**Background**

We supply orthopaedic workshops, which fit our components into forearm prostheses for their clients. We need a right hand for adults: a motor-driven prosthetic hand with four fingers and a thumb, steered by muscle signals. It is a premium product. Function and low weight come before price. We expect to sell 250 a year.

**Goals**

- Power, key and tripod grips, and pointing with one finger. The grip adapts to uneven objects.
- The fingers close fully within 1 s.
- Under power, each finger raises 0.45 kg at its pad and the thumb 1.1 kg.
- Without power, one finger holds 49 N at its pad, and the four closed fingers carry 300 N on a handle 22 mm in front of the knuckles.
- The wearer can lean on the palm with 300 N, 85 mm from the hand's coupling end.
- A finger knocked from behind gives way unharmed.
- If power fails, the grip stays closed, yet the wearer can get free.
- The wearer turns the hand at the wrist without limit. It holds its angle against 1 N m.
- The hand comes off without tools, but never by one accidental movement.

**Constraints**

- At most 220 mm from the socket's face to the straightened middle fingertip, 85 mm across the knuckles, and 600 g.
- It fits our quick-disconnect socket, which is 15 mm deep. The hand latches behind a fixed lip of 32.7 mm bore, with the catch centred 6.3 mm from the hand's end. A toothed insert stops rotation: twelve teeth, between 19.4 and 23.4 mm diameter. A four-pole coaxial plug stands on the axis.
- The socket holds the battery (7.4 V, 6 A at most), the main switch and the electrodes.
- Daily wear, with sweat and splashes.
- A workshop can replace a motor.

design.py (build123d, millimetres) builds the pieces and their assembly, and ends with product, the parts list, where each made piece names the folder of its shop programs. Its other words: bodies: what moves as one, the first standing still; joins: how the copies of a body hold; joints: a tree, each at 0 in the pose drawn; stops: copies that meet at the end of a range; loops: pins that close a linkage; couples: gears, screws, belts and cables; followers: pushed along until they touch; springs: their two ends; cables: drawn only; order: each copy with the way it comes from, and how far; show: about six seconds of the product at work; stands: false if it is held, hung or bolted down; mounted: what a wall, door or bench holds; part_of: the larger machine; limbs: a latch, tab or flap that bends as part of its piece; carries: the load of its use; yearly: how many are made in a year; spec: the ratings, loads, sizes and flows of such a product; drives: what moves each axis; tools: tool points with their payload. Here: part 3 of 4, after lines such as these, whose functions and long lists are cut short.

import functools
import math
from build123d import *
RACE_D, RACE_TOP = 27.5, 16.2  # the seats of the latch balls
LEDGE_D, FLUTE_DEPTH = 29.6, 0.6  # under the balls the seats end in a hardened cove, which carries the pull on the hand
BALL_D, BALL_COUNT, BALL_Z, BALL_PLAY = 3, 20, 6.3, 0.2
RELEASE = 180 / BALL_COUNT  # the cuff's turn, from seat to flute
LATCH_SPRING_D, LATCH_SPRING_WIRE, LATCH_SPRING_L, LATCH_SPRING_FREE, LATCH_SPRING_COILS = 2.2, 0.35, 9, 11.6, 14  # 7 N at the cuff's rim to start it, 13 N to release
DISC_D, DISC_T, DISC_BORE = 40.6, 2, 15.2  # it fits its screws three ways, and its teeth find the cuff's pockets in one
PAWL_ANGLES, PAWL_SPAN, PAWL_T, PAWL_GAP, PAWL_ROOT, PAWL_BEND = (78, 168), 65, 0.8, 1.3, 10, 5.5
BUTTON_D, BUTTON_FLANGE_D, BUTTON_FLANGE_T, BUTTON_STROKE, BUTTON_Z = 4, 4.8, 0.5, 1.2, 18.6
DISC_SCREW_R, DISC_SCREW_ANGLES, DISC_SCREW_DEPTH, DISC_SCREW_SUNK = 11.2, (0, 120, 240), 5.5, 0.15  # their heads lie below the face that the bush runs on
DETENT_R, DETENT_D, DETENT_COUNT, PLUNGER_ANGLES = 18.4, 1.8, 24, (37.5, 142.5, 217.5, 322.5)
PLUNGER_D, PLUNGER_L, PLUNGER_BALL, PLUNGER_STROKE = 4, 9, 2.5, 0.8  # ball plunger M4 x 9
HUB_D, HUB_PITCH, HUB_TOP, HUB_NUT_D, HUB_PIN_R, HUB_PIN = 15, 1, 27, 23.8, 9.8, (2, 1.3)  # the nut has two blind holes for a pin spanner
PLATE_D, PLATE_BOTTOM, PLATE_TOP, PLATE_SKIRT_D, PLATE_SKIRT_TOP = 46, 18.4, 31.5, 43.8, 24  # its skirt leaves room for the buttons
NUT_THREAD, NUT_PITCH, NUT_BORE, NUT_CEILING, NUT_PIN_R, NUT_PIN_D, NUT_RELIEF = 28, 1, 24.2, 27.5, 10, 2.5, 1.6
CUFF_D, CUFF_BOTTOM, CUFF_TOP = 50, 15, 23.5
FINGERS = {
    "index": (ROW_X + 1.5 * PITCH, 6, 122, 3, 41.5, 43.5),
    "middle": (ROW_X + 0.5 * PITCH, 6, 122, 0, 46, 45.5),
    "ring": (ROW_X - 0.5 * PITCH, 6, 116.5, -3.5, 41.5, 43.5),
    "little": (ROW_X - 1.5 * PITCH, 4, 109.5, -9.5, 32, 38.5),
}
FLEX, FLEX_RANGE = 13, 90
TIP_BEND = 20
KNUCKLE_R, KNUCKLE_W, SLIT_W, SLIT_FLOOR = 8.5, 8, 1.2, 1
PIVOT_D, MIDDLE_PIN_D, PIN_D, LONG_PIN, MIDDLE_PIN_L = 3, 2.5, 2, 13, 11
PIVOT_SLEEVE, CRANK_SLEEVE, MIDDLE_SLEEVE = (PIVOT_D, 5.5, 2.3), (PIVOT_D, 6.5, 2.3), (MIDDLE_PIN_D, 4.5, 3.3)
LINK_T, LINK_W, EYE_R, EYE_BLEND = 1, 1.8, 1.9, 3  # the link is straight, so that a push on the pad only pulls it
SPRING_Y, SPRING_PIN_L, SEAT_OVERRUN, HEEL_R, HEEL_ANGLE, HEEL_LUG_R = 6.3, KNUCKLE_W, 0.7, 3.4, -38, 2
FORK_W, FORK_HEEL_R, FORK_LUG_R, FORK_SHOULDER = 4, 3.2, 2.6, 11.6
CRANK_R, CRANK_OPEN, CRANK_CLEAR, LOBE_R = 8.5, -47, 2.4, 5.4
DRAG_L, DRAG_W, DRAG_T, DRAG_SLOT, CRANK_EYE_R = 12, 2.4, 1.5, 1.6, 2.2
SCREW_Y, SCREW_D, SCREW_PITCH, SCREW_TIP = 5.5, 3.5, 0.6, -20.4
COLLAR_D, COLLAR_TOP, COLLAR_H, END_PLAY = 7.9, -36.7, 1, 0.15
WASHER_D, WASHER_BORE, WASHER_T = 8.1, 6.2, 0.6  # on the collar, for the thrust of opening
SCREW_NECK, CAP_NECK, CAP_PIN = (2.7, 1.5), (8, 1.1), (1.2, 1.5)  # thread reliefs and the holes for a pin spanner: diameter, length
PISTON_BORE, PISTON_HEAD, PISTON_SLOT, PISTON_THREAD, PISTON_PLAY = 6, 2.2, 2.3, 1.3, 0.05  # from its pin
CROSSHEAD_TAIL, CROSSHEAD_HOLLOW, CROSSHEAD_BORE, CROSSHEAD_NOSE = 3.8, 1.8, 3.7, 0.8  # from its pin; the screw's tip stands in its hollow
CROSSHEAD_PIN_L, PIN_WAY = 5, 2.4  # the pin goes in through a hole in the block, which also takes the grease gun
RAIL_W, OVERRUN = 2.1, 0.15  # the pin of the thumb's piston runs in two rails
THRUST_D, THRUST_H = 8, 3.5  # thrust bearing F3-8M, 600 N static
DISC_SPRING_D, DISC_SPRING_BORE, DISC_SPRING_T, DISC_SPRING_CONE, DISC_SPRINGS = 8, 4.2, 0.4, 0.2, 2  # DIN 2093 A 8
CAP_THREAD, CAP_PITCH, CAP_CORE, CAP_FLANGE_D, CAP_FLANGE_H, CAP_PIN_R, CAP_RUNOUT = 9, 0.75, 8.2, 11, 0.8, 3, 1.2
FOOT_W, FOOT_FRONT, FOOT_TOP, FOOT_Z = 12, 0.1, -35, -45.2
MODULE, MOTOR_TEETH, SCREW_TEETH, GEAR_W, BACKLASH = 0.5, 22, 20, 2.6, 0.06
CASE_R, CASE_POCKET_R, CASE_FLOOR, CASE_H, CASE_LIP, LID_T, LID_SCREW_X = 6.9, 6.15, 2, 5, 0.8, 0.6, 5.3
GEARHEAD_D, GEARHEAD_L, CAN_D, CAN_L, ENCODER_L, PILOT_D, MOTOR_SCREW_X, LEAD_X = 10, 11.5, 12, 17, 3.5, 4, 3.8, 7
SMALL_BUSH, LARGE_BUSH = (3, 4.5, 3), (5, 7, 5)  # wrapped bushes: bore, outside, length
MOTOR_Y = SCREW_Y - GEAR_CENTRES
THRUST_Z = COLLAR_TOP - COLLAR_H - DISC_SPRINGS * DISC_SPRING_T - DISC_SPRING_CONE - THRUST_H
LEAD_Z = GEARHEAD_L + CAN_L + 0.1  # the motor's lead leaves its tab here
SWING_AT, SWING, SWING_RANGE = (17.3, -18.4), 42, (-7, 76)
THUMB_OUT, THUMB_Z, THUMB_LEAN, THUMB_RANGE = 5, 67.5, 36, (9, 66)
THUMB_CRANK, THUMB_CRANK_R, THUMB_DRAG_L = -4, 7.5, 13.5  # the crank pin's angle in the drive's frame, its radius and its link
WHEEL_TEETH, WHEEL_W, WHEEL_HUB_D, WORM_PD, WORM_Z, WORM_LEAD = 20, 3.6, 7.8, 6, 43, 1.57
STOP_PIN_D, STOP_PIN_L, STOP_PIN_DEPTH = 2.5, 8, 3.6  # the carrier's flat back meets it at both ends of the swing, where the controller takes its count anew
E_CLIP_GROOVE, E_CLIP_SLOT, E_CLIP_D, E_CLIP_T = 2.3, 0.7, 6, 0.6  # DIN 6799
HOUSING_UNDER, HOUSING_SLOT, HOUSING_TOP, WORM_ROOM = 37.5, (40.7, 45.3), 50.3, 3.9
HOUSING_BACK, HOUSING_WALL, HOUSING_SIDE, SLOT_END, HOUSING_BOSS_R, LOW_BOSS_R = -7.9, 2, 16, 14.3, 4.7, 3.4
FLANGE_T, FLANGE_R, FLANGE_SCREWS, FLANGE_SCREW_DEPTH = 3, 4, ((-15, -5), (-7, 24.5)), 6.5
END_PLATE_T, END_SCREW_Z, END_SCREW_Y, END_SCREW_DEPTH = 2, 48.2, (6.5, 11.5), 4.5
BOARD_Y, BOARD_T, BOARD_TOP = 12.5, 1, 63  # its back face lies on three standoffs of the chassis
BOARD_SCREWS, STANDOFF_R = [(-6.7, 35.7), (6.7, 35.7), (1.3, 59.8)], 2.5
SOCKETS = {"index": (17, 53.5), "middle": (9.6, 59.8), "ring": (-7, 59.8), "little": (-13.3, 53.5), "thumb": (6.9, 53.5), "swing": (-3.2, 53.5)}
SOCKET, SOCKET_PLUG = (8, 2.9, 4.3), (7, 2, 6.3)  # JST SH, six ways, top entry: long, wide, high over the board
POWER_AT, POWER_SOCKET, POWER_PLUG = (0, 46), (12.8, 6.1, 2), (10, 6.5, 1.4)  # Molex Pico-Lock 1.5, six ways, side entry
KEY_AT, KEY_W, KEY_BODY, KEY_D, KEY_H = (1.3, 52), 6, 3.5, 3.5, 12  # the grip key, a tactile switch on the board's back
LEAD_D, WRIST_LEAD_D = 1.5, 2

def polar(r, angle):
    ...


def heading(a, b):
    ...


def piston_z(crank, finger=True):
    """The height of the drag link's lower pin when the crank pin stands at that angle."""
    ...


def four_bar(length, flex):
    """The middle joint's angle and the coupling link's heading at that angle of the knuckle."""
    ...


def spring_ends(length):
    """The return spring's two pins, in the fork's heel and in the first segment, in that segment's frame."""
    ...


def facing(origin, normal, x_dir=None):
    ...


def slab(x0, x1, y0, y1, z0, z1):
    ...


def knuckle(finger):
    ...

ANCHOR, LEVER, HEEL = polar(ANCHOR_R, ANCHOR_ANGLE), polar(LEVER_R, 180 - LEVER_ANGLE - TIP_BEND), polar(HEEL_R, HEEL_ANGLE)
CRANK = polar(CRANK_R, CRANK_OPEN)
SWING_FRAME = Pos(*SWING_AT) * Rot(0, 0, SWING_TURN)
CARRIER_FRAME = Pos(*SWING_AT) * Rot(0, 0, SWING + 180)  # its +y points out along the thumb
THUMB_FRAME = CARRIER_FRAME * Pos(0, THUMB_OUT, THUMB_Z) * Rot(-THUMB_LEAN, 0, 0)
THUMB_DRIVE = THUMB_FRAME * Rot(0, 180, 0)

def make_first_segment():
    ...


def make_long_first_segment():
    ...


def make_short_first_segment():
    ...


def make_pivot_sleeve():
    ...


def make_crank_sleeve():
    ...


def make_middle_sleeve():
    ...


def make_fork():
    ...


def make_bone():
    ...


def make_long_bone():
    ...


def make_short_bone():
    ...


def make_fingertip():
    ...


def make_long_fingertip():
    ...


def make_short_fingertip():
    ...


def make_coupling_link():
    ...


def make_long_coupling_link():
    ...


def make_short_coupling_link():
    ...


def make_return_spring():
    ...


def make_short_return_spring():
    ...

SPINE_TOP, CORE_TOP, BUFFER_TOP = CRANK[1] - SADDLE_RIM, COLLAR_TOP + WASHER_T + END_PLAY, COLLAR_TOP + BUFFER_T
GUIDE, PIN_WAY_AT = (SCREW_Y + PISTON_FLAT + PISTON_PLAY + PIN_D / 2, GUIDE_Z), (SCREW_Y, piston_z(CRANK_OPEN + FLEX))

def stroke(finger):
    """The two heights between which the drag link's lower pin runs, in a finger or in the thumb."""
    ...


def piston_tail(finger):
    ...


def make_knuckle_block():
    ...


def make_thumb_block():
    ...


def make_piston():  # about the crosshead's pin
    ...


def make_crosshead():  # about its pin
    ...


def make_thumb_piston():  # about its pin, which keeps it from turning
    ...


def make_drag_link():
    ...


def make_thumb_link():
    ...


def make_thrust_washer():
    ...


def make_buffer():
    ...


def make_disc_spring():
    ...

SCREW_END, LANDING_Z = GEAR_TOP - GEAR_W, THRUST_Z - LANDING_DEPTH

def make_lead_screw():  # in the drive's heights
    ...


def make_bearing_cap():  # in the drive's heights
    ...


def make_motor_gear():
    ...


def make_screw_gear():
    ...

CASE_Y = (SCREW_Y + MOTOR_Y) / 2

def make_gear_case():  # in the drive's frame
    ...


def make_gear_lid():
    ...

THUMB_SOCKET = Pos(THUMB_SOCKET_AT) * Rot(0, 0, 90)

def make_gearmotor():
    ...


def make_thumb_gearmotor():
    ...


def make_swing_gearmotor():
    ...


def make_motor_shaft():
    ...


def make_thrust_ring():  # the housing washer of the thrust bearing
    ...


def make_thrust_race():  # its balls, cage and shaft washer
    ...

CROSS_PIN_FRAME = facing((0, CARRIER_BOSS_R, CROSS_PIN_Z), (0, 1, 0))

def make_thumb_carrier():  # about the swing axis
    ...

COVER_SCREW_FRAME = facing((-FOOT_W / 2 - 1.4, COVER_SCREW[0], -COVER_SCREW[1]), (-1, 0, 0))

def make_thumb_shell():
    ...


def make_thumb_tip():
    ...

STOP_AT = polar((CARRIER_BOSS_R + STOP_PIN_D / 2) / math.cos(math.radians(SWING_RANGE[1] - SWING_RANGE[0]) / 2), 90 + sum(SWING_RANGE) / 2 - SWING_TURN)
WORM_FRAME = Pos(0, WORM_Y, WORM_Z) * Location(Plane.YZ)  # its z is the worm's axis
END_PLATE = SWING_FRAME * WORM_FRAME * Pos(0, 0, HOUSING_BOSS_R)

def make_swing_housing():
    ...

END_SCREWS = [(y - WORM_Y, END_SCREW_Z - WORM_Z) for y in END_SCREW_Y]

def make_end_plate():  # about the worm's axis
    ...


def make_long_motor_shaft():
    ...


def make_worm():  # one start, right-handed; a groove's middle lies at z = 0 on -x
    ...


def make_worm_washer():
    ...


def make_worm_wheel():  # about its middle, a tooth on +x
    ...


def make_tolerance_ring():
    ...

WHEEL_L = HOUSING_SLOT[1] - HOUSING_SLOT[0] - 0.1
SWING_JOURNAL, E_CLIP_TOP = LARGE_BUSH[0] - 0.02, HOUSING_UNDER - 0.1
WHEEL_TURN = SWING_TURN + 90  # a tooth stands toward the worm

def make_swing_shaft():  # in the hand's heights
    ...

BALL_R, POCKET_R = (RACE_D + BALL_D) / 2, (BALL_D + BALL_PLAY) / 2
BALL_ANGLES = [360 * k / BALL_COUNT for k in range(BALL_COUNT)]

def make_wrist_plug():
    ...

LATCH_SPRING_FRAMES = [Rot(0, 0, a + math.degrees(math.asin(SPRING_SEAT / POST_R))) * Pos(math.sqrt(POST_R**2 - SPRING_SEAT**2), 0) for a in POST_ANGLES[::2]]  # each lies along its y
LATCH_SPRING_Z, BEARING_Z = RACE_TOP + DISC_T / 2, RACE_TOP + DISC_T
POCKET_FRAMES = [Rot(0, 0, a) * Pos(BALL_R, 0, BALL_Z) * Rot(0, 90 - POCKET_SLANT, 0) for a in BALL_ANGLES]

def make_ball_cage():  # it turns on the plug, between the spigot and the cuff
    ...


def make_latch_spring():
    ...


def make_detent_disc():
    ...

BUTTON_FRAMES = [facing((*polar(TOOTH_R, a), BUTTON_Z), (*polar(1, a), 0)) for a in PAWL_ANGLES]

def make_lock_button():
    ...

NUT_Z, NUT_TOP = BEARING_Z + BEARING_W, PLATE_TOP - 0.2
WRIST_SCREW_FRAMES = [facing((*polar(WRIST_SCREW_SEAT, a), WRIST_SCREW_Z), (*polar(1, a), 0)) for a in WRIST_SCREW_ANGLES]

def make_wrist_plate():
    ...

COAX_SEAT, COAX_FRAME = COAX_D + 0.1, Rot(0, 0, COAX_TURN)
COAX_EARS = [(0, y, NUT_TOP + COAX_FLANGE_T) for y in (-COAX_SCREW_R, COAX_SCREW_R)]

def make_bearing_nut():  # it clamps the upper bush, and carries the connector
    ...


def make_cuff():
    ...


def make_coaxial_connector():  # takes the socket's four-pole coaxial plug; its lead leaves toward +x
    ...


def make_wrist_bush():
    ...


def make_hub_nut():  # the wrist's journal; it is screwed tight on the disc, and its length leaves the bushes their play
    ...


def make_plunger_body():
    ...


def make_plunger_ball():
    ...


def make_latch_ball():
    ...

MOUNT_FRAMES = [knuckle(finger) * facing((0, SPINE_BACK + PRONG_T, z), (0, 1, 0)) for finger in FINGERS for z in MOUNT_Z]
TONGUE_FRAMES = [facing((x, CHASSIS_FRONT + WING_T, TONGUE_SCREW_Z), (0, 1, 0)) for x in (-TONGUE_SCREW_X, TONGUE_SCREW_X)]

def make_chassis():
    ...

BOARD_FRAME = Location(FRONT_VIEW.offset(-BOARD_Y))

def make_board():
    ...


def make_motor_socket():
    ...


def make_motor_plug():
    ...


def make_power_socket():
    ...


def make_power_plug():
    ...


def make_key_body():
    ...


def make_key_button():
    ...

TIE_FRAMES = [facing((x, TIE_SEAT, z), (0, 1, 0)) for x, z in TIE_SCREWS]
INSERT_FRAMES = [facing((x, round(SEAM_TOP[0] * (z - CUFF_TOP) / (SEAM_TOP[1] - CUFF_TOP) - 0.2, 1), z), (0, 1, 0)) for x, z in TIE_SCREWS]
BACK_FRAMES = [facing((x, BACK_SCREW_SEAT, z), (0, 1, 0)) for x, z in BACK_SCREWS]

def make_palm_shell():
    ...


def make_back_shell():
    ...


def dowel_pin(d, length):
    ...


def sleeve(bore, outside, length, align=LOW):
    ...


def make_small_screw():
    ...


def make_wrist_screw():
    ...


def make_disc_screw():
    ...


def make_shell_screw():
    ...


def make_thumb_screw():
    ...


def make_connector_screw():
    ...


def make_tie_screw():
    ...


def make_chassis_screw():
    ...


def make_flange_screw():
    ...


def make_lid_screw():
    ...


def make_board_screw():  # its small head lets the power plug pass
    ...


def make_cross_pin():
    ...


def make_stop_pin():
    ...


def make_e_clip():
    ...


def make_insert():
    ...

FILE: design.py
def make_small_bush():
    return sleeve(*SMALL_BUSH)


def make_large_bush():
    return sleeve(*LARGE_BUSH)


def make_pivot_pin():  # hardened, its upper end knurled; the sixth to the tenth are the crank pins
    return dowel_pin(PIVOT_D, LONG_PIN)


def make_middle_pin():  # hardened, its upper end knurled
    return dowel_pin(MIDDLE_PIN_D, MIDDLE_PIN_L)


def make_block_pin():
    return dowel_pin(PIN_D, KNUCKLE_W)


def make_crosshead_pin():
    return dowel_pin(PIN_D, CROSSHEAD_PIN_L)


def make_fork_pin():
    return dowel_pin(PIN_D, FORK_W)


# Where the pieces stand. Copies 1 to 4 belong to index, middle, ring and little finger, 5 to the thumb, 6 to the swing drive.

DIGITS = [*FINGERS, "thumb"]
DRIVES = [*map(knuckle, FINGERS), THUMB_DRIVE]
CRANKS = [CRANK_OPEN + FLEX] * len(FINGERS) + [THUMB_CRANK]
LENGTHS = [sizes[4] for sizes in FINGERS.values()]
FIRSTS = [drive * Rot(FLEX, 0, 0) for drive in DRIVES[:4]]
OUTERS = [first * Pos(0, 0, length) * Rot(four_bar(length, FLEX)[0] + TIP_BEND, 0, 0) for first, length in zip(FIRSTS, LENGTHS)]
MOTORS = [drive * Pos(0, MOTOR_Y, FOOT_Z) for drive in DRIVES]
SWING_MOTOR = SWING_FRAME * WORM_FRAME * Pos(0, 0, HOUSING_BACK) * Rot(180, 0, 0)
WHEEL = Pos(*SWING_AT, WORM_Z) * Rot(0, 0, WHEEL_TURN)
THUMB_MOTOR = MOTORS[4] * Rot(0, 0, 180)
MESH = Rot(0, 0, -90)  # a tooth of each motor's gear looks at its screw
SCREW_MESH = MESH * Rot(0, 0, 180 / SCREW_TEETH)
SPRINGS = [first * Pos(0, *heel) * Rot(heading(heel, seat) - 90, 0, 0) for first, (heel, seat) in zip(FIRSTS, map(spring_ends, LENGTHS))]
BOARD_FRONT = BOARD_FRAME * Pos(0, 0, BOARD_T)
KEY = facing((KEY_AT[0], BOARD_Y, KEY_AT[1]), (0, 1, 0), (1, 0, 0))
LATCH_SPRINGS = [frame * Pos(0, -LATCH_SPRING_L / 2, LATCH_SPRING_Z) * Rot(-90, 0, 0) for frame in LATCH_SPRING_FRAMES]
PLUNGER_BALL_Z = RACE_TOP + DISC_T + math.sqrt(PLUNGER_BALL**2 - DETENT_D**2) / 2


def across(frame, at, length):
    """The place of a pin or plate of that length, centred on a digit's middle plane at (y, z)."""
    return frame * Location(Plane.YZ) * Pos(*at, -length / 2)


def piston_pin(k):
    return SCREW_Y, piston_z(CRANKS[k], DIGITS[k] in FINGERS)


def crank_pin(k):
    return polar(CRANK_R if DIGITS[k] in FINGERS else THUMB_CRANK_R, CRANKS[k])


def pin_ends(at, length, sizes):
    """The places of two sleeves on each finger's pin of that length; at: the pins' (y, z) in the first segments."""
    return [across(first, point, length) * Pos(0, 0, x) for first, point in zip(FIRSTS, at) for x in (0, length - sizes[2])]


PISTONS = [drive * Pos(0, *piston_pin(k)) for k, drive in enumerate(DRIVES)]
DRAG_LINKS = [across(drive, piston_pin(k), DRAG_T) * Rot(0, 0, heading(piston_pin(k), crank_pin(k))) for k, drive in enumerate(DRIVES)]
LINKS = [across(DRIVES[k], ANCHOR, LINK_T) * Rot(0, 0, four_bar(LENGTHS[k], FLEX)[1]) for k in range(4)]

if __name__ == "__main__":
    first, bone, fingertip, link, fork, spring = make_first_segment(), make_bone(), make_fingertip(), make_coupling_link(), make_fork(), make_return_spring()
    block, piston, crosshead, drag, lead_screw, cap = make_knuckle_block(), make_piston(), make_crosshead(), make_drag_link(), make_lead_screw(), make_bearing_cap()
    washer, buffer, disc_spring = make_thrust_washer(), make_buffer(), make_disc_spring()
    pivot_sleeve, crank_sleeve, middle_sleeve = make_pivot_sleeve(), make_crank_sleeve(), make_middle_sleeve()
    motor_gear, screw_gear, case, lid, motor, shaft = make_motor_gear(), make_screw_gear(), make_gear_case(), make_gear_lid(), make_gearmotor(), make_motor_shaft()
    ring, race, bush, latch_ball, plunger, plunger_ball = make_thrust_ring(), make_thrust_race(), make_small_bush(), make_latch_ball(), make_plunger_body(), make_plunger_ball()
    pivot, crosshead_pin, middle_pin, block_pin, fork_pin = make_pivot_pin(), make_crosshead_pin(), make_middle_pin(), make_block_pin(), make_fork_pin()
    small_screw, lid_screw, chassis_screw, flange_screw, board_screw = make_small_screw(), make_lid_screw(), make_chassis_screw(), make_flange_screw(), make_board_screw()
    wrist_screw, disc_screw, shell_screw, tie_screw, insert = make_wrist_screw(), make_disc_screw(), make_shell_screw(), make_tie_screw(), make_insert()
    socket, plug, latch_spring, button, wrist_bush, connector_screw = make_motor_socket(), make_motor_plug(), make_latch_spring(), make_lock_button(), make_wrist_bush(), make_connector_screw()
    assembly = Compound(children=[
        Location() * make_wrist_plug(),  # Wrist plug-1
        Location() * make_ball_cage(),  # Ball cage-1
        *[Pos(*polar(BALL_R, a), BALL_Z) * latch_ball for a in BALL_ANGLES],  # Latch ball
        *[place * latch_spring for place in LATCH_SPRINGS],  # Latch spring
        Pos(0, 0, RACE_TOP) * make_detent_disc(),  # Detent disc-1
        *[Pos(*polar(DISC_SCREW_R, a), BEARING_Z - DISC_SCREW_SUNK) * disc_screw for a in DISC_SCREW_ANGLES],  # Disc screw

        *[frame * button for frame in BUTTON_FRAMES],  # Lock button
        *[place * wrist_bush for place in (Pos(0, 0, BEARING_Z), Pos(0, 0, NUT_Z) * Rot(180, 0, 0))],  # Wrist bush
        Location() * make_hub_nut(),  # Hub nut-1
        Location() * make_wrist_plate(),  # Wrist plate-1
        Location() * make_bearing_nut(),  # Bearing nut-1
        COAX_FRAME * make_coaxial_connector(),  # Coaxial connector-1
        *[COAX_FRAME * Pos(at) * connector_screw for at in COAX_EARS],  # Connector screw
        *[Pos(*polar(DETENT_R, a), PLATE_BOTTOM) * Rot(180, 0, 0) * plunger for a in PLUNGER_ANGLES],  # Plunger body
        *[Pos(*polar(DETENT_R, a), PLUNGER_BALL_Z + PLUNGER_STROKE - PLUNGER_BALL / 2) * Rot(180, 0, 0) * plunger_ball for a in PLUNGER_ANGLES],  # Plunger ball
        Location() * make_cuff(),  # Cuff-1
        SWING_FRAME * make_swing_housing(),  # Swing housing-1
        *[SWING_FRAME * Pos(*at, PLATE_TOP + FLANGE_T) * flange_screw for at in FLANGE_SCREWS],  # Flange screw
        Pos(*SWING_AT, HOUSING_SLOT[1]) * make_large_bush(),  # Large bush-1
        SWING_MOTOR * make_swing_gearmotor(),  # Swing gearmotor-1
        SWING_MOTOR * make_long_motor_shaft(),  # Long motor shaft-1
        SWING_FRAME * WORM_FRAME * make_worm(),  # Worm-1
        END_PLATE * make_end_plate(),  # End plate-1
        SWING_FRAME * WORM_FRAME * Pos(0, 0, HOUSING_BACK + HOUSING_WALL) * make_worm_washer(),  # Worm washer-1
        WHEEL * make_worm_wheel(),  # Worm wheel-1
        WHEEL * Pos(0, 0, WHEEL_L / 2) * make_tolerance_ring(),  # Tolerance ring-1
        CARRIER_FRAME * make_swing_shaft(),  # Swing shaft-1
        CARRIER_FRAME * Pos(0, 0, E_CLIP_TOP - E_CLIP_T) * Rot(0, 0, 180) * make_e_clip(),  # E clip-1
        SWING_FRAME * Pos(*STOP_AT, HOUSING_TOP - STOP_PIN_DEPTH) * make_stop_pin(),  # Stop pin-1
        CARRIER_FRAME * make_thumb_carrier(),  # Thumb carrier-1
        CARRIER_FRAME * CROSS_PIN_FRAME * make_cross_pin(),  # Cross pin-1
        THUMB_DRIVE * make_thumb_block(),  # Thumb block-1
        THUMB_FRAME * make_thumb_shell(),  # Thumb shell-1
        THUMB_FRAME * make_thumb_tip(),  # Thumb tip-1
        Location() * make_chassis(),  # Chassis-1
        *[frame * chassis_screw for frame in MOUNT_FRAMES + TONGUE_FRAMES],  # Chassis screw
        BOARD_FRAME * make_board(),  # Board-1
        *[BOARD_FRONT * Pos(*at) * board_screw for at in BOARD_SCREWS],  # Board screw
        *[BOARD_FRONT * Pos(*at) * socket for at in SOCKETS.values()],  # Motor socket
        *[*(BOARD_FRONT * Pos(*at) * plug for at in SOCKETS.values()), THUMB_MOTOR * THUMB_SOCKET * plug],  # Motor plug
        BOARD_FRONT * Pos(*POWER_AT) * make_power_socket(),  # Power socket-1
        BOARD_FRONT * Pos(*POWER_AT) * make_power_plug(),  # Power plug-1
        KEY * make_key_body(),  # Key body-1
        KEY * make_key_button(),  # Key button-1
        *[drive * block for drive in DRIVES[:4]],  # Knuckle block
        *[*(across(drive, (0, 0), KNUCKLE_W) * Pos(0, 0, x) * bush for drive in DRIVES for x in (0, KNUCKLE_W - SMALL_BUSH[2])), Pos(*SWING_AT, HOUSING_SLOT[0] - SMALL_BUSH[2]) * bush],  # Small bush
        *[drive * case for drive in DRIVES],  # Gear case
        *[drive * Pos(0, CASE_Y, FOOT_Z - CASE_H - LID_T) * lid for drive in DRIVES],  # Gear lid
        *[drive * facing((x, CASE_Y, FOOT_Z - CASE_H - LID_T), (0, 0, -1)) * lid_screw for drive in DRIVES for x in (-LID_SCREW_X, LID_SCREW_X)],  # Lid screw
        *[place * motor for place in MOTORS[:4]],  # Gearmotor
        *[place * MESH * shaft for place in MOTORS[:4]],  # Motor shaft
        THUMB_MOTOR * make_thumb_gearmotor(),  # Thumb gearmotor-1
        MOTORS[4] * MESH * make_motor_shaft(),  # Thumb motor shaft-1
        *[place * facing((x, 0, -CASE_FLOOR), (0, 0, -1)) * small_screw for place in [*MOTORS, SWING_MOTOR] for x in (-MOTOR_SCREW_X, MOTOR_SCREW_X)],  # Motor screw
        *[END_PLATE * Pos(*at, END_PLATE_T) * wrist_screw for at in END_SCREWS],  # End screw
        *[drive * Pos(0, MOTOR_Y, SCREW_END) * MESH * motor_gear for drive in DRIVES],  # Motor gear
        *[drive * Pos(0, SCREW_Y, SCREW_END) * SCREW_MESH * screw_gear for drive in DRIVES],  # Screw gear
        *[drive * Pos(0, SCREW_Y) * SCREW_MESH * lead_screw for drive in DRIVES],  # Lead screw
        *[drive * Pos(0, SCREW_Y, THRUST_Z) * ring for drive in DRIVES],  # Thrust ring
        *[drive * Pos(0, SCREW_Y, THRUST_Z) * race for drive in DRIVES],  # Thrust race
        *[drive * Pos(0, SCREW_Y, THRUST_Z + THRUST_H + k * DISC_SPRING_T) * disc_spring for drive in DRIVES for k in range(DISC_SPRINGS)],  # Disc spring
        *[drive * Pos(0, SCREW_Y) * cap for drive in DRIVES],  # Bearing cap
        *[drive * Pos(0, SCREW_Y, CORE_TOP - WASHER_T) * washer for drive in DRIVES],  # Thrust washer
        *[drive * Pos(0, SCREW_Y, COLLAR_TOP) * buffer for drive in DRIVES],  # Buffer
        *[place * piston for place in PISTONS[:4]],  # Piston
        *[place * crosshead for place in PISTONS[:4]],  # Crosshead
        *[across(drive, GUIDE, KNUCKLE_W) * block_pin for drive in DRIVES[:4]],  # Guide pin
        PISTONS[4] * make_thumb_piston(),  # Thumb piston-1
        *[across(drive, piston_pin(k), CROSSHEAD_PIN_L) * crosshead_pin for k, drive in enumerate(DRIVES[:4])],  # Crosshead pin
        across(THUMB_DRIVE, piston_pin(4), KNUCKLE_W) * block_pin,  # Piston pin-1
        *[place * drag for place in DRAG_LINKS[:4]],  # Drag link
        DRAG_LINKS[4] * make_thumb_link(),  # Thumb link-1
        *[*(across(drive, (0, 0), LONG_PIN) * pivot for drive in DRIVES), *(across(drive, crank_pin(k), LONG_PIN) * pivot for k, drive in enumerate(DRIVES))],  # Pivot pin
        *[place * pivot_sleeve for place in pin_ends([(0, 0)] * 4, LONG_PIN, PIVOT_SLEEVE)],  # Pivot sleeve
        *[place * crank_sleeve for place in pin_ends([CRANK] * 4, LONG_PIN, CRANK_SLEEVE)],  # Crank sleeve
        *[place * middle_sleeve for place in pin_ends([(0, length) for length in LENGTHS], MIDDLE_PIN_L, MIDDLE_SLEEVE)],  # Middle sleeve
        *[across(FIRSTS[k], spring_ends(length)[1], SPRING_PIN_L) * block_pin for k, length in enumerate(LENGTHS)],  # Seat pin
        *[across(drive, ANCHOR, KNUCKLE_W) * block_pin for drive in DRIVES[:4]],  # Anchor pin
        *[FIRSTS[k] * first for k in (0, 2)],  # First segment
        FIRSTS[1] * make_long_first_segment(),  # Long first segment-1
        FIRSTS[3] * make_short_first_segment(),  # Short first segment-1
        *[LINKS[k] * link for k in (0, 2)],  # Coupling link
        LINKS[1] * make_long_coupling_link(),  # Long coupling link-1
        LINKS[3] * make_short_coupling_link(),  # Short coupling link-1
        *[place * spring for place in SPRINGS[:3]],  # Return spring
        SPRINGS[3] * make_short_return_spring(),  # Short return spring-1
        *[across(outer, (0, 0), MIDDLE_PIN_L) * middle_pin for outer in OUTERS],  # Middle pin
        *[outer * fork for outer in OUTERS],  # Fork
        *[across(outer, at, FORK_W) * fork_pin for outer in OUTERS for at in (LEVER, HEEL)],  # Fork pin
        *[OUTERS[k] * bone for k in (0, 2)],  # Bone
        OUTERS[1] * make_long_bone(),  # Long bone-1
        OUTERS[3] * make_short_bone(),  # Short bone-1
        *[OUTERS[k] * fingertip for k in (0, 2)],  # Fingertip
        OUTERS[1] * make_long_fingertip(),  # Long fingertip-1
        OUTERS[3] * make_short_fingertip(),  # Short fingertip-1
        Location() * make_palm_shell(),  # Palm shell-1
        Location() * make_back_shell(),  # Back shell-1
        *[frame * insert for frame in INSERT_FRAMES],  # Insert
        *[frame * tie_screw for frame in TIE_FRAMES],  # Tie screw
        *[frame * shell_screw for frame in BACK_FRAMES],  # Shell screw
        THUMB_FRAME * COVER_SCREW_FRAME * make_thumb_screw(),  # Thumb screw-1
        *[frame * wrist_screw for frame in WRIST_SCREW_FRAMES],  # Wrist screw
    ])


def spot(frame, x=0, y=0, z=0):
    return [round(v, 4) for v in (frame * Pos(x, y, z)).position]


def way(frame, x, y, z):
    return [round(v, 6) for v in (frame * Pos(x, y, z)).position - frame.position]


def copies(name, count, start=1):
    return [f"{name}-{k}" for k in range(start, start + count)]


def pair(name, k):
    return copies(name, 2, 2 * k + 1)


def sized(name, k):
    """That finger's copy of a piece that comes in three lengths."""
    return (f"{name}-1", f"Long {name.lower()}-1", f"{name}-2", f"Short {name.lower()}-1")[k]


def thread(male, d, pitch, start, end):
    return {"male": male, "d": d, "pitch": pitch, "from": list(start), "to": list(end)}


def made(name, material, finish, **more):
    return {name: {"folder": name.lower().replace(" ", "_"), "material": material, "finish": finish, **more}}


def bought(name, what, **more):
    return {name: {"bought": what, **more}}


def hinge(name, on, moves, frame, at=(0, 0), axis=(1, 0, 0), **more):
    return {"name": name, "type": "hinge", "on": on, "moves": moves, "at": spot(frame, 0, *at), "axis": way(frame, *axis), **more}


def put(names, frame, direction, travel):
    return {"put": [names] if isinstance(names, str) else names, "from": way(frame, *direction), "travel": travel}


def pawl_limb(k, angle):
    """The arm bends all along; its tooth moves as if it turned on a hinge two thirds of the way to the root"""
    inner, middle = DISC_D / 2 + 0.05, DISC_D / 2 + PAWL_GAP + PAWL_T / 2
    side = Rot(0, 0, 90 * round(angle / 90))
    box = (side * slab(inner, CUFF_D / 2, -CUFF_D / 4, CUFF_D / 4, -1, DISC_T + 1)).bounding_box()
    at = spot(Rot(0, 0, angle + PAWL_SPAN * 2 / 3), middle, 0, LATCH_SPRING_Z)
    return {"name": f"pawl {k}", "of": "Detent disc-1", "box": [list(box.min), list(box.max)], "at": at, "axis": list(DOWN), "range": [0, PAWL_BEND]}


HAND, UP, DOWN, SIDE, FRONT, BACK = Location(), (0, 0, 1), (0, 0, -1), (1, 0, 0), (0, -1, 0), (0, 1, 0)
CHARCOAL, RUBBER, BLACK = "#3a3a3d plastic", "#3a3a3d rubber", "#232326 anodised"
ALLOY, SOFT_ALLOY, STAINLESS, HARD_BAR, HARD_STRIP, BRONZE = "aluminium 7075-T6", "aluminium 6061-T6", "stainless steel 303", "stainless steel 420", "stainless spring steel 301", "phosphor bronze"
GEARMOTOR, THUMB_GEARMOTOR = (f"coreless gear motor 12 mm, 7.4 V 1.2 A, 16:1, 1200 rpm, 55 mNm, with Hall encoder and {end}" for end in ("lead", "JST SH socket"))
MOTOR_THREADS = [thread(False, 1.6, 0.35, (x, 0, 0), (x, 0, 3)) for x in (-MOTOR_SCREW_X, MOTOR_SCREW_X)]
PLUNGER = "ball plunger M4 x 9, slot, steel, reinforced spring, 12 to 22 N"  # the four hold the wrist with 1.5 N m
BUSH = {"material": "mild steel strip with sintered bronze and PTFE lining", "finish": "tin-plated steel"}
DARK = {"material": "stainless steel", "finish": "blackened steel"}
BLOCK_THREADS = [thread(False, CAP_THREAD, CAP_PITCH, (0, SCREW_Y, FOOT_Z), (0, SCREW_Y, THRUST_Z))]


def hardened_dowel(name, length, d=PIN_D):  # bearing steel of 60 HRC, greased, which does not gall in the stainless links
    return bought(name, f"hardened dowel pin ISO 8734 {d} m6 x {length}", material="bearing steel 100Cr6", finish="steel", grams=round(0.006 * d * d * length, 2))


def small_screw_sheet(length):
    return {"grams": 0.02 * length, "threads": [thread(True, 1.6, 0.35, (0, 0, -0.7), (0, 0, -length))], **DARK}


pieces = {
    **made("Palm shell", "PA12", CHARCOAL), **made("Back shell", "PA12", CHARCOAL), **made("Thumb shell", "PA12", CHARCOAL), **made("Thumb tip", "silicone", RUBBER),
    **{name: sheet for size in ("", "long ", "short ") for piece, material, finish in (("first segment", "PA12", CHARCOAL), ("bone", "PA12", CHARCOAL), ("fingertip", "silicone", RUBBER), ("coupling link", HARD_STRIP, "stainless steel"))
       for name, sheet in made((size + piece).capitalize(), material, finish).items()},
    **made("Fork", ALLOY, "aluminium"),
    **made("Knuckle block", ALLOY, "aluminium", threads=BLOCK_THREADS),
    **made("Thumb block", ALLOY, "aluminium", threads=BLOCK_THREADS),
    **made("Piston", BRONZE, "bronze", threads=[thread(False, SCREW_D, SCREW_PITCH, (0, 0, -piston_tail(True)), (0, 0, -CROSSHEAD_TAIL))]), **made("Crosshead", BRONZE, "bronze"),
    **made("Thumb piston", BRONZE, "bronze", threads=[thread(False, SCREW_D, SCREW_PITCH, (0, 0, -piston_tail(False)), (0, 0, -PISTON_THREAD))]),
    **made("Lead screw", STAINLESS, "stainless steel", threads=[thread(True, SCREW_D, SCREW_PITCH, (0, 0, COLLAR_TOP + SCREW_NECK[1]), (0, 0, SCREW_TIP))]),
    **made("Bearing cap", BRONZE, "bronze", threads=[thread(True, CAP_THREAD, CAP_PITCH, (0, 0, FOOT_Z), (0, 0, THRUST_Z))]),
    **made("Drag link", HARD_STRIP, "stainless steel"), **made("Thumb link", HARD_STRIP, "stainless steel"), **made("Thrust washer", BRONZE, "bronze"),
    **made("Pivot sleeve", ALLOY, BLACK), **made("Crank sleeve", ALLOY, BLACK), **made("Middle sleeve", ALLOY, BLACK),
    **made("Pivot pin", HARD_BAR, "blackened steel"), **made("Middle pin", HARD_BAR, "blackened steel"),
    **made("Motor gear", STAINLESS, "stainless steel"), **made("Screw gear", BRONZE, "bronze"),
    **made("Gear case", ALLOY, "aluminium"), **made("Gear lid", "aluminium 5052-H32", "aluminium"),
    **made("Thumb carrier", ALLOY, BLACK), **made("Swing housing", ALLOY, BLACK), **made("End plate", BRONZE, "bronze"), **made("Worm washer", BRONZE, "bronze"),
    **made("Worm", STAINLESS, "stainless steel"), **made("Worm wheel", BRONZE, "bronze"), **made("Swing shaft", HARD_BAR, "stainless steel"),
    **made("Chassis", ALLOY, "aluminium"), **made("Board", "FR4", "green"),
    **made("Wrist plate", ALLOY, "aluminium", threads=[thread(False, NUT_THREAD, NUT_PITCH, (0, 0, NUT_Z + NUT_RELIEF), (0, 0, PLATE_TOP))]),
    **made("Bearing nut", ALLOY, "aluminium", threads=[thread(True, NUT_THREAD, NUT_PITCH, (0, 0, NUT_Z + NUT_RELIEF), (0, 0, NUT_TOP))]),
    **made("Cuff", SOFT_ALLOY, BLACK), **made("Lock button", SOFT_ALLOY, BLACK), **made("Ball cage", SOFT_ALLOY, BLACK),
    **made("Wrist plug", HARD_BAR, "stainless steel", threads=[thread(True, HUB_D, HUB_PITCH, (0, 0, BEARING_Z), (0, 0, HUB_TOP))]),
    **made("Hub nut", STAINLESS, "stainless steel", threads=[thread(False, HUB_D, HUB_PITCH, (0, 0, BEARING_Z), (0, 0, HUB_TOP))]), **made("Wrist bush", BRONZE, "bronze"),
    **made("Detent disc", HARD_STRIP, "stainless steel"), **made("Latch spring", "stainless steel 304", "stainless steel"),
    **bought("Gearmotor", GEARMOTOR, material="steel", finish="steel", grams=13, threads=MOTOR_THREADS), **bought("Motor shaft", GEARMOTOR, material="steel", finish="steel", grams=0.5),
    **bought("Thumb gearmotor", THUMB_GEARMOTOR, material="steel", finish="steel", grams=13, threads=MOTOR_THREADS), **bought("Thumb motor shaft", THUMB_GEARMOTOR, material="steel", finish="steel", grams=0.5),
    **bought("Swing gearmotor", GEARMOTOR + ", long shaft", material="steel", finish="steel", grams=13, threads=MOTOR_THREADS), **bought("Long motor shaft", GEARMOTOR + ", long shaft", material="steel", finish="steel", grams=0.9),
    **bought("Thrust ring", "thrust ball bearing F3-8M, 3 x 8 x 3.5", material="bearing steel", finish="steel", grams=0.3), **bought("Thrust race", "thrust ball bearing F3-8M, 3 x 8 x 3.5", material="bearing steel", finish="steel", grams=0.6),
    **bought("Small bush", "wrapped composite bush 3 x 4.5 x 3", grams=0.2, **BUSH), **bought("Large bush", "wrapped composite bush 5 x 7 x 5", grams=0.71, **BUSH),
    **bought("Latch ball", "BALL 3", finish="chrome"),
    **bought("Plunger body", PLUNGER, material="mild steel", finish="blackened steel", grams=0.67, threads=[thread(True, PLUNGER_D, 0.7, (0, 0, -PLUNGER_L), (0, 0, 0))]),
    **bought("Plunger ball", PLUNGER, material="hardened steel", finish="hardened steel", grams=0.064),
    **bought("Coaxial connector", "four-pole coaxial wrist connector, flange mount, 8.4 V 6 A, with 45 mm lead", material="brass and PBT", finish="black plastic", grams=5.5), **bought("Connector screw", "ISO10642 M2x5"),
    **bought("Return spring", "extension spring 0.9 x 5 x 30, 20 coils, one long hook, 4.2 N/mm, 18.9 N at 32.4 mm", material="stainless spring steel", finish="stainless steel", grams=1.55),
    **bought("Short return spring", "extension spring 0.75 x 5 x 21, 12 coils, one long hook, 3.0 N/mm, 10.2 N at 23.1 mm", material="stainless spring steel", finish="stainless steel", grams=0.73),
    **bought("Disc spring", "disc spring DIN 2093 A, 8 x 4.2 x 0.4, 210 N", material="spring steel 51CrV4", finish="phosphated, dark grey", grams=0.11, flexible=True),
    **bought("Buffer", "O-ring 2.5 x 1, NBR 90", material="rubber NBR", finish="black rubber", grams=0.011),
    **hardened_dowel("Piston pin", KNUCKLE_W), **hardened_dowel("Anchor pin", KNUCKLE_W), **hardened_dowel("Guide pin", KNUCKLE_W), **hardened_dowel("Fork pin", FORK_W), **hardened_dowel("Stop pin", STOP_PIN_L, STOP_PIN_D),
    **hardened_dowel("Crosshead pin", CROSSHEAD_PIN_L), **hardened_dowel("Seat pin", SPRING_PIN_L),
    **bought("Cross pin", "slotted spring pin ISO 8752 1.5 x 8, heavy duty, 1.58 kN", material="spring steel", finish="oiled spring steel", grams=0.066, flexible=True), **bought("E clip", "DIN6799 2.3"),
    **bought("Tolerance ring", "tolerance ring 5 x 6 x 4, slips at 0.6 N m", material="stainless spring steel", finish="stainless steel", grams=0.1, flexible=True),
    **bought("Motor screw", "countersunk socket screw M1.6 x 4, head 3", **small_screw_sheet(4)), **bought("End screw", "countersunk socket screw M1.6 x 5, head 3", **small_screw_sheet(5)),
    **bought("Wrist screw", "countersunk socket screw M1.6 x 5, head 3", **small_screw_sheet(5)),
    **bought("Disc screw", "ISO10642 M2x6"), **bought("Shell screw", "ISO10642 M2x6", **DARK), **bought("Thumb screw", "ISO10642 M2x5", **DARK), **bought("Tie screw", "ISO10642 M2x20", **DARK), **bought("Insert", "INSERT M2x3"),
    **bought("Chassis screw", "ISO10642 M2.5x6"), **bought("Flange screw", "ISO10642 M2.5x8"), **bought("Lid screw", "ISO7045 M1.6x4"),
    **bought("Board screw", "pan head screw JIS B 1111 M2 x 5, head 3.5", material="stainless steel", finish="stainless steel", grams=0.18, threads=[thread(True, 2, 0.4, (0, 0, 0), (0, 0, -5))]),
    **bought("Motor socket", "JST SH socket BM06B-SRSS-TB, 1 A", material="PA6", finish="white plastic", grams=0.15), **bought("Motor plug", "JST SH plug SHR-06V-S, 1 A", material="PA6", finish="white plastic", grams=0.08),
    **bought("Power socket", "Molex Pico-Lock socket 504050-0691, 3 A a pin", material="PA6", finish="black plastic", grams=0.25),
    **bought("Power plug", "Molex Pico-Lock plug 504051-0601, 3 A a pin", material="PA6", finish="black plastic", grams=0.12),
    **bought("Key body", "sealed tactile switch 6 x 6 x 12, surface mount, 3.5 N", material="pa6", finish="black plastic", grams=0.25),
    **bought("Key button", "sealed tactile switch 6 x 6 x 12, surface mount, 3.5 N", material="pom", finish="grey plastic", grams=0.088),
}

bodies = {
    "plug": ["Wrist plug-1", "Detent disc-1", *copies("Disc screw", 3), *copies("Latch spring", 3), "Hub nut-1"],
    "cuff": ["Ball cage-1", "Cuff-1"],
    **{f"button {k}": [f"Lock button-{k}"] for k in (1, 2)},
    **{f"ball {k}": [f"Latch ball-{k}"] for k in range(1, BALL_COUNT + 1)},
    "palm": ["Wrist plate-1", *copies("Wrist bush", 2), "Bearing nut-1", "Coaxial connector-1", *copies("Connector screw", 2), *copies("Plunger body", 4),
             "Swing housing-1", *copies("Flange screw", 2), "Large bush-1", "Small bush-11", "Stop pin-1", "Worm washer-1",
             "Swing gearmotor-1", *pair("Motor screw", 5), "End plate-1", *copies("End screw", 2), "Chassis-1", *copies("Chassis screw", 10), "Board-1", *copies("Board screw", 3), *copies("Motor socket", 6),
             *copies("Motor plug", 6), "Power socket-1", "Power plug-1", "Key body-1", "Palm shell-1", "Back shell-1", *copies("Insert", 2), *copies("Tie screw", 2), *copies("Shell screw", 2), *copies("Wrist screw", 4)],
    "carrier": ["Swing shaft-1", "Worm wheel-1", "Tolerance ring-1", "E clip-1", "Thumb carrier-1", "Cross pin-1", "Pivot pin-5", "Pivot pin-10"],
    "worm": ["Worm-1", "Long motor shaft-1"],
    "thumb": ["Thumb shell-1", "Thumb tip-1", "Thumb screw-1", "Motor plug-7"],
    "key": ["Key button-1"],
    **{f"detent {k}": [f"Plunger ball-{k}"] for k in range(1, 5)},
}
# Every screw, bearing cap and plunger, the hub nut and the bearing nut go in with thread locker, which the joins leave out
joins = [*[[name, "Wrist plate-1", "press"] for name in copies("Wrist bush", 2)], ["Large bush-1", "Swing housing-1", "press"], ["Small bush-11", "Swing housing-1", "press"],
         ["Stop pin-1", "Swing housing-1", "press"], *[["Tolerance ring-1", name, "press"] for name in ("Worm wheel-1", "Swing shaft-1")], *[["Cross pin-1", name, "press"] for name in ("Thumb carrier-1", "Swing shaft-1")],
         ["Motor plug-7", "Thumb gearmotor-1", "press"], ["Thumb tip-1", "Thumb shell-1", "overmould"], ["Power plug-1", "Power socket-1", "press"],
         *[[name, "Palm shell-1", "press"] for name in copies("Insert", 2)], *[[name, "Board-1", "solder"] for name in [*copies("Motor socket", 6), "Power socket-1", "Key body-1"]],
         *[[a, b, "press"] for a, b in zip(copies("Motor plug", 6), copies("Motor socket", 6))]]
PRESSED = {f"{name} {k}": travel for name, travel in (("pawl", PAWL_BEND), ("button", BUTTON_STROKE)) for k in (1, 2)}
joints = [
    hinge("wrist", "plug", "palm", HAND, axis=UP, holds_by=["Plunger ball-1", "Detent disc-1"]),
    hinge("release", "plug", "cuff", HAND, axis=UP, range=[0, RELEASE], after=PRESSED),
    *[{"name": f"button {k}", "type": "slide", "on": "cuff", "moves": f"button {k}", "at": spot(frame), "axis": way(frame, *DOWN), "range": [0, BUTTON_STROKE]} for k, frame in enumerate(BUTTON_FRAMES, 1)],
    *[{"name": f"ball {k}", "type": "slide", "on": "cuff", "moves": f"ball {k}", "at": [*polar(BALL_R, a), BALL_Z], "axis": [*polar(-1, a), 0], "range": [0, FLUTE_DEPTH], "after": {**PRESSED, "release": RELEASE}, "holds_by": "load"}
      for k, a in enumerate(BALL_ANGLES, 1)],
    hinge("thumb swing", "palm", "carrier", CARRIER_FRAME, axis=UP, range=[v - SWING for v in SWING_RANGE]),
    hinge("worm", "palm", "worm", SWING_FRAME * WORM_FRAME, axis=UP),
    hinge("thumb flexion", "carrier", "thumb", THUMB_FRAME, range=[THUMB_LEAN - v for v in THUMB_RANGE[::-1]]),
    {"name": "grip key", "type": "slide", "on": "palm", "moves": "key", "at": spot(KEY, z=KEY_H), "axis": list(FRONT), "range": [0, 0.25]},
    *[{"name": f"detent {k}", "type": "slide", "on": "palm", "moves": f"detent {k}", "at": [*polar(DETENT_R, a), PLUNGER_BALL_Z], "axis": list(UP), "range": [-0.2, 0.55]} for k, a in enumerate(PLUNGER_ANGLES, 1)],
]
couples = [{"follows": "worm", "drive": "thumb swing", "ratio": WHEEL_TEETH, "between": ["Worm-1", "Worm wheel-1"]}]
followers = [{"joint": f"detent {k}", "between": [f"Plunger ball-{k}", "Detent disc-1"], "toward": -1} for k in range(1, 5)]
followers += [{"joint": f"pawl {k}", "between": [f"pawl {k}", f"Lock button-{k}"], "toward": -1} for k in (1, 2)]
limbs = [pawl_limb(k, angle) for k, angle in enumerate(PAWL_ANGLES, 1)]
# A gearmotor gives 16 mNm continuously, at 0.4 A, and 45 mNm at its bridge's limit of 1 A. The worm passes that on at 20:1 and 32%.
# A finger's crank has an arm of 8.6 mm at mid-stroke and 5.9 mm at its ends, the thumb's 7.5 and 6.5; the digits' torques are given at mid-stroke, less the return spring's
# Screws and worm lock themselves, and hold without current. Pushed from behind, a finger leaves its piston and folds against its return spring.
# To home, each motor creeps at a fifth of its speed until its current reaches 0.4 A: a piston against its buffer, the carrier against its stop pin.
drives = [{"joint": "thumb swing", "by": ["Swing gearmotor-1", "Long motor shaft-1"], "rated": 0.1, "peak": 0.29, "speed": 300}]
stops = [{"joint": "release", "at": at, "between": ["Ball cage-1", "Detent disc-1"]} for at in (0, RELEASE)]
stops += [{"joint": "thumb swing", "at": v - SWING, "between": ["Thumb carrier-1", "Stop pin-1"]} for v in SWING_RANGE]
springs = [{"copy": f"Latch spring-{k}", "from": ["cuff", spot(place)], "to": ["plug", spot(place, z=LATCH_SPRING_L)]} for k, place in enumerate(LATCH_SPRINGS, 1)]
loops, modules = [], []

for k, (digit, drive) in enumerate(zip(DIGITS, DRIVES)):
    n, is_thumb = k + 1, digit == "thumb"
    home, block, moved = ("thumb", "Thumb block-1", "carrier") if is_thumb else ("palm", f"Knuckle block-{n}", f"{digit} first")
    piston, head, drag, head_pin = ("Thumb piston-1", "Thumb piston-1", "Thumb link-1", "Piston pin-1") if is_thumb else (f"{name}-{n}" for name in ("Piston", "Crosshead", "Drag link", "Crosshead pin"))
    crank, discs = f"Pivot pin-{n + len(DIGITS)}", pair("Disc spring", k)
    motor, shaft = ("Thumb gearmotor-1", "Thumb motor shaft-1") if is_thumb else (f"Gearmotor-{n}", f"Motor shaft-{n}")
    flexion, carries_link = ("thumb flexion", "thumb piston") if is_thumb else (f"{digit} knuckle", f"{digit} crosshead")
    low, high = (round(z - piston_pin(k)[1], 2) for z in stroke(not is_thumb))
    slide = {"type": "slide", "at": spot(drive, 0, *piston_pin(k)), "axis": way(drive, *UP)}
    bodies[home] += [block, *pair("Small bush", k), f"Gear case-{n}", f"Gear lid-{n}", *pair("Lid screw", k), motor, *pair("Motor screw", k), f"Bearing cap-{n}", f"Thrust ring-{n}", f"Thrust washer-{n}"]
    bodies |= {f"{digit} rotor": [shaft, f"Motor gear-{n}"], f"{digit} screw": [f"Lead screw-{n}", f"Screw gear-{n}", f"Thrust race-{n}", *discs, f"Buffer-{n}"],
               f"{digit} piston": [piston], carries_link: [head, head_pin], f"{digit} drag link": [drag]}
    joins += [*[[name, block, "press"] for name in pair("Small bush", k)], [head_pin, head, "press"]]
    joints.append({"name": f"{digit} piston", "on": home, "moves": f"{digit} piston", **slide, "range": [low - OVERRUN, high + OVERRUN] if is_thumb else [low, high]})
    if is_thumb:
        joins += [[pin, "Thumb carrier-1", "press"] for pin in (f"Pivot pin-{n}", crank)]
    else:
        first, link, bone, tip = (sized(name, k) for name in ("First segment", "Coupling link", "Bone", "Fingertip"))
        spring, (heel, seat) = "Short return spring-1" if digit == "little" else f"Return spring-{n}", spring_ends(LENGTHS[k])
        sleeved = {f"Pivot pin-{n}": pair("Pivot sleeve", k), crank: pair("Crank sleeve", k), f"Middle pin-{n}": pair("Middle sleeve", k)}
        left, right = (list(side) for side in zip(*sleeved.values()))
        bodies["palm"] += [f"Anchor pin-{n}", f"Guide pin-{n}"]
        bodies |= {moved: [first, *left, *right, *sleeved, f"Seat pin-{n}", spring], f"{digit} outer": [f"Fork-{n}", *pair("Fork pin", k), bone, tip], f"{digit} link": [link]}
        joins += [*[[name, first, "press"] for name in (*left, *right, f"Seat pin-{n}")], *[[pin, name, "press"] for pin in sleeved for name in sleeved[pin]], [f"Anchor pin-{n}", block, "press"], [f"Guide pin-{n}", block, "press"],
                  *[[name, f"Fork-{n}", "press"] for name in pair("Fork pin", k)], [bone, f"Fork-{n}", "glue"], [tip, bone, "overmould"]]
        joints += [hinge(flexion, "palm", moved, drive, range=[-FLEX, FLEX_RANGE - FLEX]), hinge(f"{digit} middle joint", moved, f"{digit} outer", OUTERS[k]), hinge(f"{digit} link", "palm", f"{digit} link", drive, ANCHOR),
                   {"name": f"{digit} fold", "on": f"{digit} piston", "moves": carries_link, **slide, "range": [0, round(high - low, 2)]}]
        stops.append({"joint": flexion, "at": -FLEX, "between": [crank, block]})
        followers.append({"joint": f"{digit} fold", "between": [head, piston], "toward": -1})
        loops.append({"between": [f"{digit} link", f"{digit} outer"], "at": spot(OUTERS[k], 0, *LEVER), "axis": way(drive, *SIDE)})
        springs.append({"copy": spring, "from": [f"{digit} outer", spot(FIRSTS[k], 0, *heel)], "to": [moved, spot(FIRSTS[k], 0, *seat)]})
    joints += [hinge(f"{digit} drag link", carries_link, f"{digit} drag link", drive, piston_pin(k)),
               hinge(f"{digit} screw", home, f"{digit} screw", drive, (SCREW_Y, FOOT_Z), UP), hinge(f"{digit} rotor", home, f"{digit} rotor", drive, (MOTOR_Y, FOOT_Z), UP)]
    loops.append({"between": [f"{digit} drag link", moved], "at": spot(drive, 0, *crank_pin(k)), "axis": way(drive, *SIDE)})
    couples += [{"follows": f"{digit} screw", "drive": f"{digit} piston", "ratio": -360 / SCREW_PITCH, "between": [f"Lead screw-{n}", piston]},
                {"follows": f"{digit} rotor", "drive": f"{digit} screw", "ratio": -SCREW_TEETH / MOTOR_TEETH, "between": [f"Motor gear-{n}", f"Screw gear-{n}"]}]
    drives.append({"joint": flexion, "by": [motor, shaft], "rated": 0.36 if is_thumb else 0.33, "peak": 1 if is_thumb else 1.05, "speed": 100})
    steps = [
        {"put": [block]}, put(f"Small bush-{2 * k + 1}", drive, (-1, 0, 0), 10), put(f"Small bush-{2 * k + 2}", drive, SIDE, 10),
        {"group": f"{digit} motor", "steps": [{"put": [f"Gear case-{n}"]}, put([motor, shaft], drive, UP, 10), put(pair("Motor screw", k), drive, DOWN, 10)]},
        put(f"@{digit} motor", drive, FRONT, 20),
        {"group": f"{digit} spindle", "steps": [{"put": [f"Lead screw-{n}"]}, put(f"Buffer-{n}", drive, UP, 20), put(f"Thrust washer-{n}", drive, UP, 20), put(piston, drive, UP, 20),
                                                 *[put(name, drive, DOWN, 15) for name in discs[::-1]], put([f"Thrust race-{n}", f"Thrust ring-{n}"], drive, DOWN, 15),
                                                 *([] if is_thumb else [put(head, drive, UP, 8)])]},
        put(f"@{digit} spindle", drive, DOWN, 45), put(f"Bearing cap-{n}", drive, DOWN, 15), put(f"Screw gear-{n}", drive, DOWN, 8), put(f"Motor gear-{n}", drive, DOWN, 8),
        put(f"Gear lid-{n}", drive, DOWN, 5), put(pair("Lid screw", k), drive, DOWN, 8),
        {"put": [drag], "path": [way(drive, 0, 0.5, SPINE_TOP + CRANK_CLEAR - piston_pin(k)[1]), way(drive, 0, 15, 0)]}, put(head_pin, drive, SIDE, 12),
    ]
    if is_thumb:
        steps += [put("Thumb carrier-1", CARRIER_FRAME, DOWN, 25), put([f"Pivot pin-{n}", crank], drive, SIDE, 16)]
    else:  # the spring goes into the first segment from the knuckle's end; it is hooked on its seat, and drawn over the heel's pin through the slot in the back
        steps += [
            put(f"Guide pin-{n}", drive, (-1, 0, 0), 12),
            {"group": f"{digit} lever", "steps": [{"put": [link]}, put(f"Fork-{n}", FIRSTS[k], UP, 15), put(pair("Fork pin", k), drive, SIDE, 8)]},
            {"group": f"{digit} segments", "steps": [{"put": [first]}, put([*left, f"Seat pin-{n}"], drive, (-1, 0, 0), 12), put(right, drive, SIDE, 6), put(f"@{digit} lever", LINKS[k], SIDE, 55),
                                                      put(f"Middle pin-{n}", drive, SIDE, 14), {"put": [spring], "in_place": "opened"}]},
            put(f"@{digit} segments", FIRSTS[k] * Rot(-45, 0, 0), UP, 25), put([f"Pivot pin-{n}", crank], drive, SIDE, 16), put(f"Anchor pin-{n}", drive, (-1, 0, 0), 14),
            {"group": f"{digit} tip", "steps": [{"put": [bone]}, put(tip, OUTERS[k], UP, 45)]}, put(f"@{digit} tip", OUTERS[k], UP, 30),
        ]
    modules.append({"group": digit, "steps": steps})

WORM_WAY = SWING_FRAME * WORM_FRAME
# The thumb's lead has a plug at each end. It is plugged into the board, then pressed into the palm shell's clip and led out through the window as the shells close;
# it is plugged into the thumb's motor once the thumb is on, and pressed into the thumb shell's clip through that shell's mouth.
order = [
    {"group": "coupling", "steps": [
        {"put": ["Ball cage-1"]}, *[put(name, frame, DOWN, 8) for name, frame in zip(copies("Latch ball", BALL_COUNT), POCKET_FRAMES)], put("Wrist plug-1", HAND, DOWN, 28),
        {"group": "ring", "steps": [{"put": ["Cuff-1"]}, *[put(name, frame, DOWN, 8) for name, frame in zip(copies("Lock button", 2), BUTTON_FRAMES)]]},
        put("@ring", HAND, UP, 15), put("Detent disc-1", HAND, UP, 15), put(copies("Disc screw", 3), HAND, UP, 12), put(copies("Latch spring", 3), HAND, UP, 10)]},
    {"group": "bearing", "steps": [{"put": ["Wrist plate-1"]}, put("Wrist bush-1", HAND, DOWN, 8), put("Wrist bush-2", HAND, UP, 15)]},
    {"put": ["@coupling"]}, put("@bearing", HAND, UP, 15), put("Hub nut-1", HAND, UP, 15), put("Bearing nut-1", HAND, UP, 10),
    put("Coaxial connector-1", HAND, UP, 32), put(copies("Connector screw", 2), HAND, UP, 10),
    *[put([f"Plunger body-{k}", f"Plunger ball-{k}"], HAND, UP, 16) for k in range(1, 5)],
    {"group": "swing drive", "steps": [
        {"put": ["Swing housing-1"]}, put("Large bush-1", HAND, UP, 8), put("Small bush-11", HAND, DOWN, 12), put(["Swing gearmotor-1", "Long motor shaft-1"], WORM_WAY, DOWN, 20), put(pair("Motor screw", 5), WORM_WAY, UP, 18),
        put("Worm washer-1", WORM_WAY, UP, 16), put("Worm-1", WORM_WAY, UP, 16), put("End plate-1", WORM_WAY, UP, 6), put(copies("End screw", 2), WORM_WAY, UP, 8), put("Stop pin-1", HAND, UP, 8),
        {"group": "clutch", "steps": [{"put": ["Worm wheel-1"]}, put("Tolerance ring-1", HAND, UP, 6)]}, put("@clutch", SWING_FRAME, FRONT, 15), put("Swing shaft-1", HAND, UP, 18), put("E clip-1", CARRIER_FRAME, BACK, 8)]},
    put("@swing drive", HAND, UP, 12), put(copies("Flange screw", 2), HAND, UP, 25),
    {"group": "controller", "steps": [{"put": ["Board-1"]}, put([*copies("Motor socket", 6), "Power socket-1"], HAND, FRONT, 8), put(["Key body-1", "Key button-1"], HAND, BACK, 8)]},
    {"group": "frame", "steps": [{"put": ["Chassis-1"]}, put("@controller", HAND, FRONT, 15), put(copies("Board screw", 3), HAND, FRONT, 10)]},
    put("@frame", HAND, UP, 35), put(copies("Chassis screw", 2, 9), HAND, BACK, 10), {"put": ["Power plug-1"], "path": [[0, 0, -4.55], [0, -3, 0], [0, 0, -1.6], [-26, 0, 0]]},
    *[step for k, digit in enumerate(FINGERS) for step in (modules[k], put(f"@{digit}", HAND, FRONT, 45), put(pair("Chassis screw", k), HAND, BACK, 10))],
    put(copies("Motor plug", 6), HAND, FRONT, 8),
    {"group": "palm cover", "steps": [{"put": ["Palm shell-1"]}, put(copies("Insert", 2), HAND, BACK, 6)]},
    put("@palm cover", HAND, FRONT, 45), put("Back shell-1", HAND, BACK, 30), put([*copies("Tie screw", 2), *copies("Shell screw", 2)], HAND, BACK, 24),
    *[put(name, frame, UP, 8) for name, frame in zip(copies("Wrist screw", 4), WRIST_SCREW_FRAMES)],
    modules[4], {"put": ["@thumb"], "path": [[0, 0, 8], way(CARRIER_FRAME, 0, 40, 8)]}, put("Cross pin-1", CARRIER_FRAME, BACK, 12),
    {"put": ["Motor plug-7"], "path": [way(THUMB_FRAME, 0, 0, -3.5), way(THUMB_FRAME, 12, 0, 0)]},
    {"group": "thumb cover", "steps": [{"put": ["Thumb shell-1"]}, put("Thumb tip-1", THUMB_FRAME, UP, 30)]}, put("@thumb cover", THUMB_FRAME, UP, 65), put("Thumb screw-1", THUMB_FRAME * COVER_SCREW_FRAME, UP, 10),
]


def lead(start, *through, socket):
    """A motor's six-core lead, from its tab through the given points to its plug."""
    plug = ["palm", spot(BOARD_FRONT, *SOCKETS[socket], SOCKET_PLUG[2]), list(BACK)]
    return {"d": LEAD_D, "finish": "black rubber", "through": [start, *through, plug]}


def along(body, frame, at, direction=DOWN):
    return [body, spot(frame, *at), way(frame, *direction)]


def finger_lead(k, *through):
    past = (LEAD_X + 1, 0) if k == 0 else (LEAD_X, -5)  # beside the gear case, or in the vee between two
    return lead(along("palm", MOTORS[k], (LEAD_X, 0, LEAD_Z)), along("palm", MOTORS[k], (*past, 4)), along("palm", MOTORS[k], (*past, -5)), *through, socket=DIGITS[k])
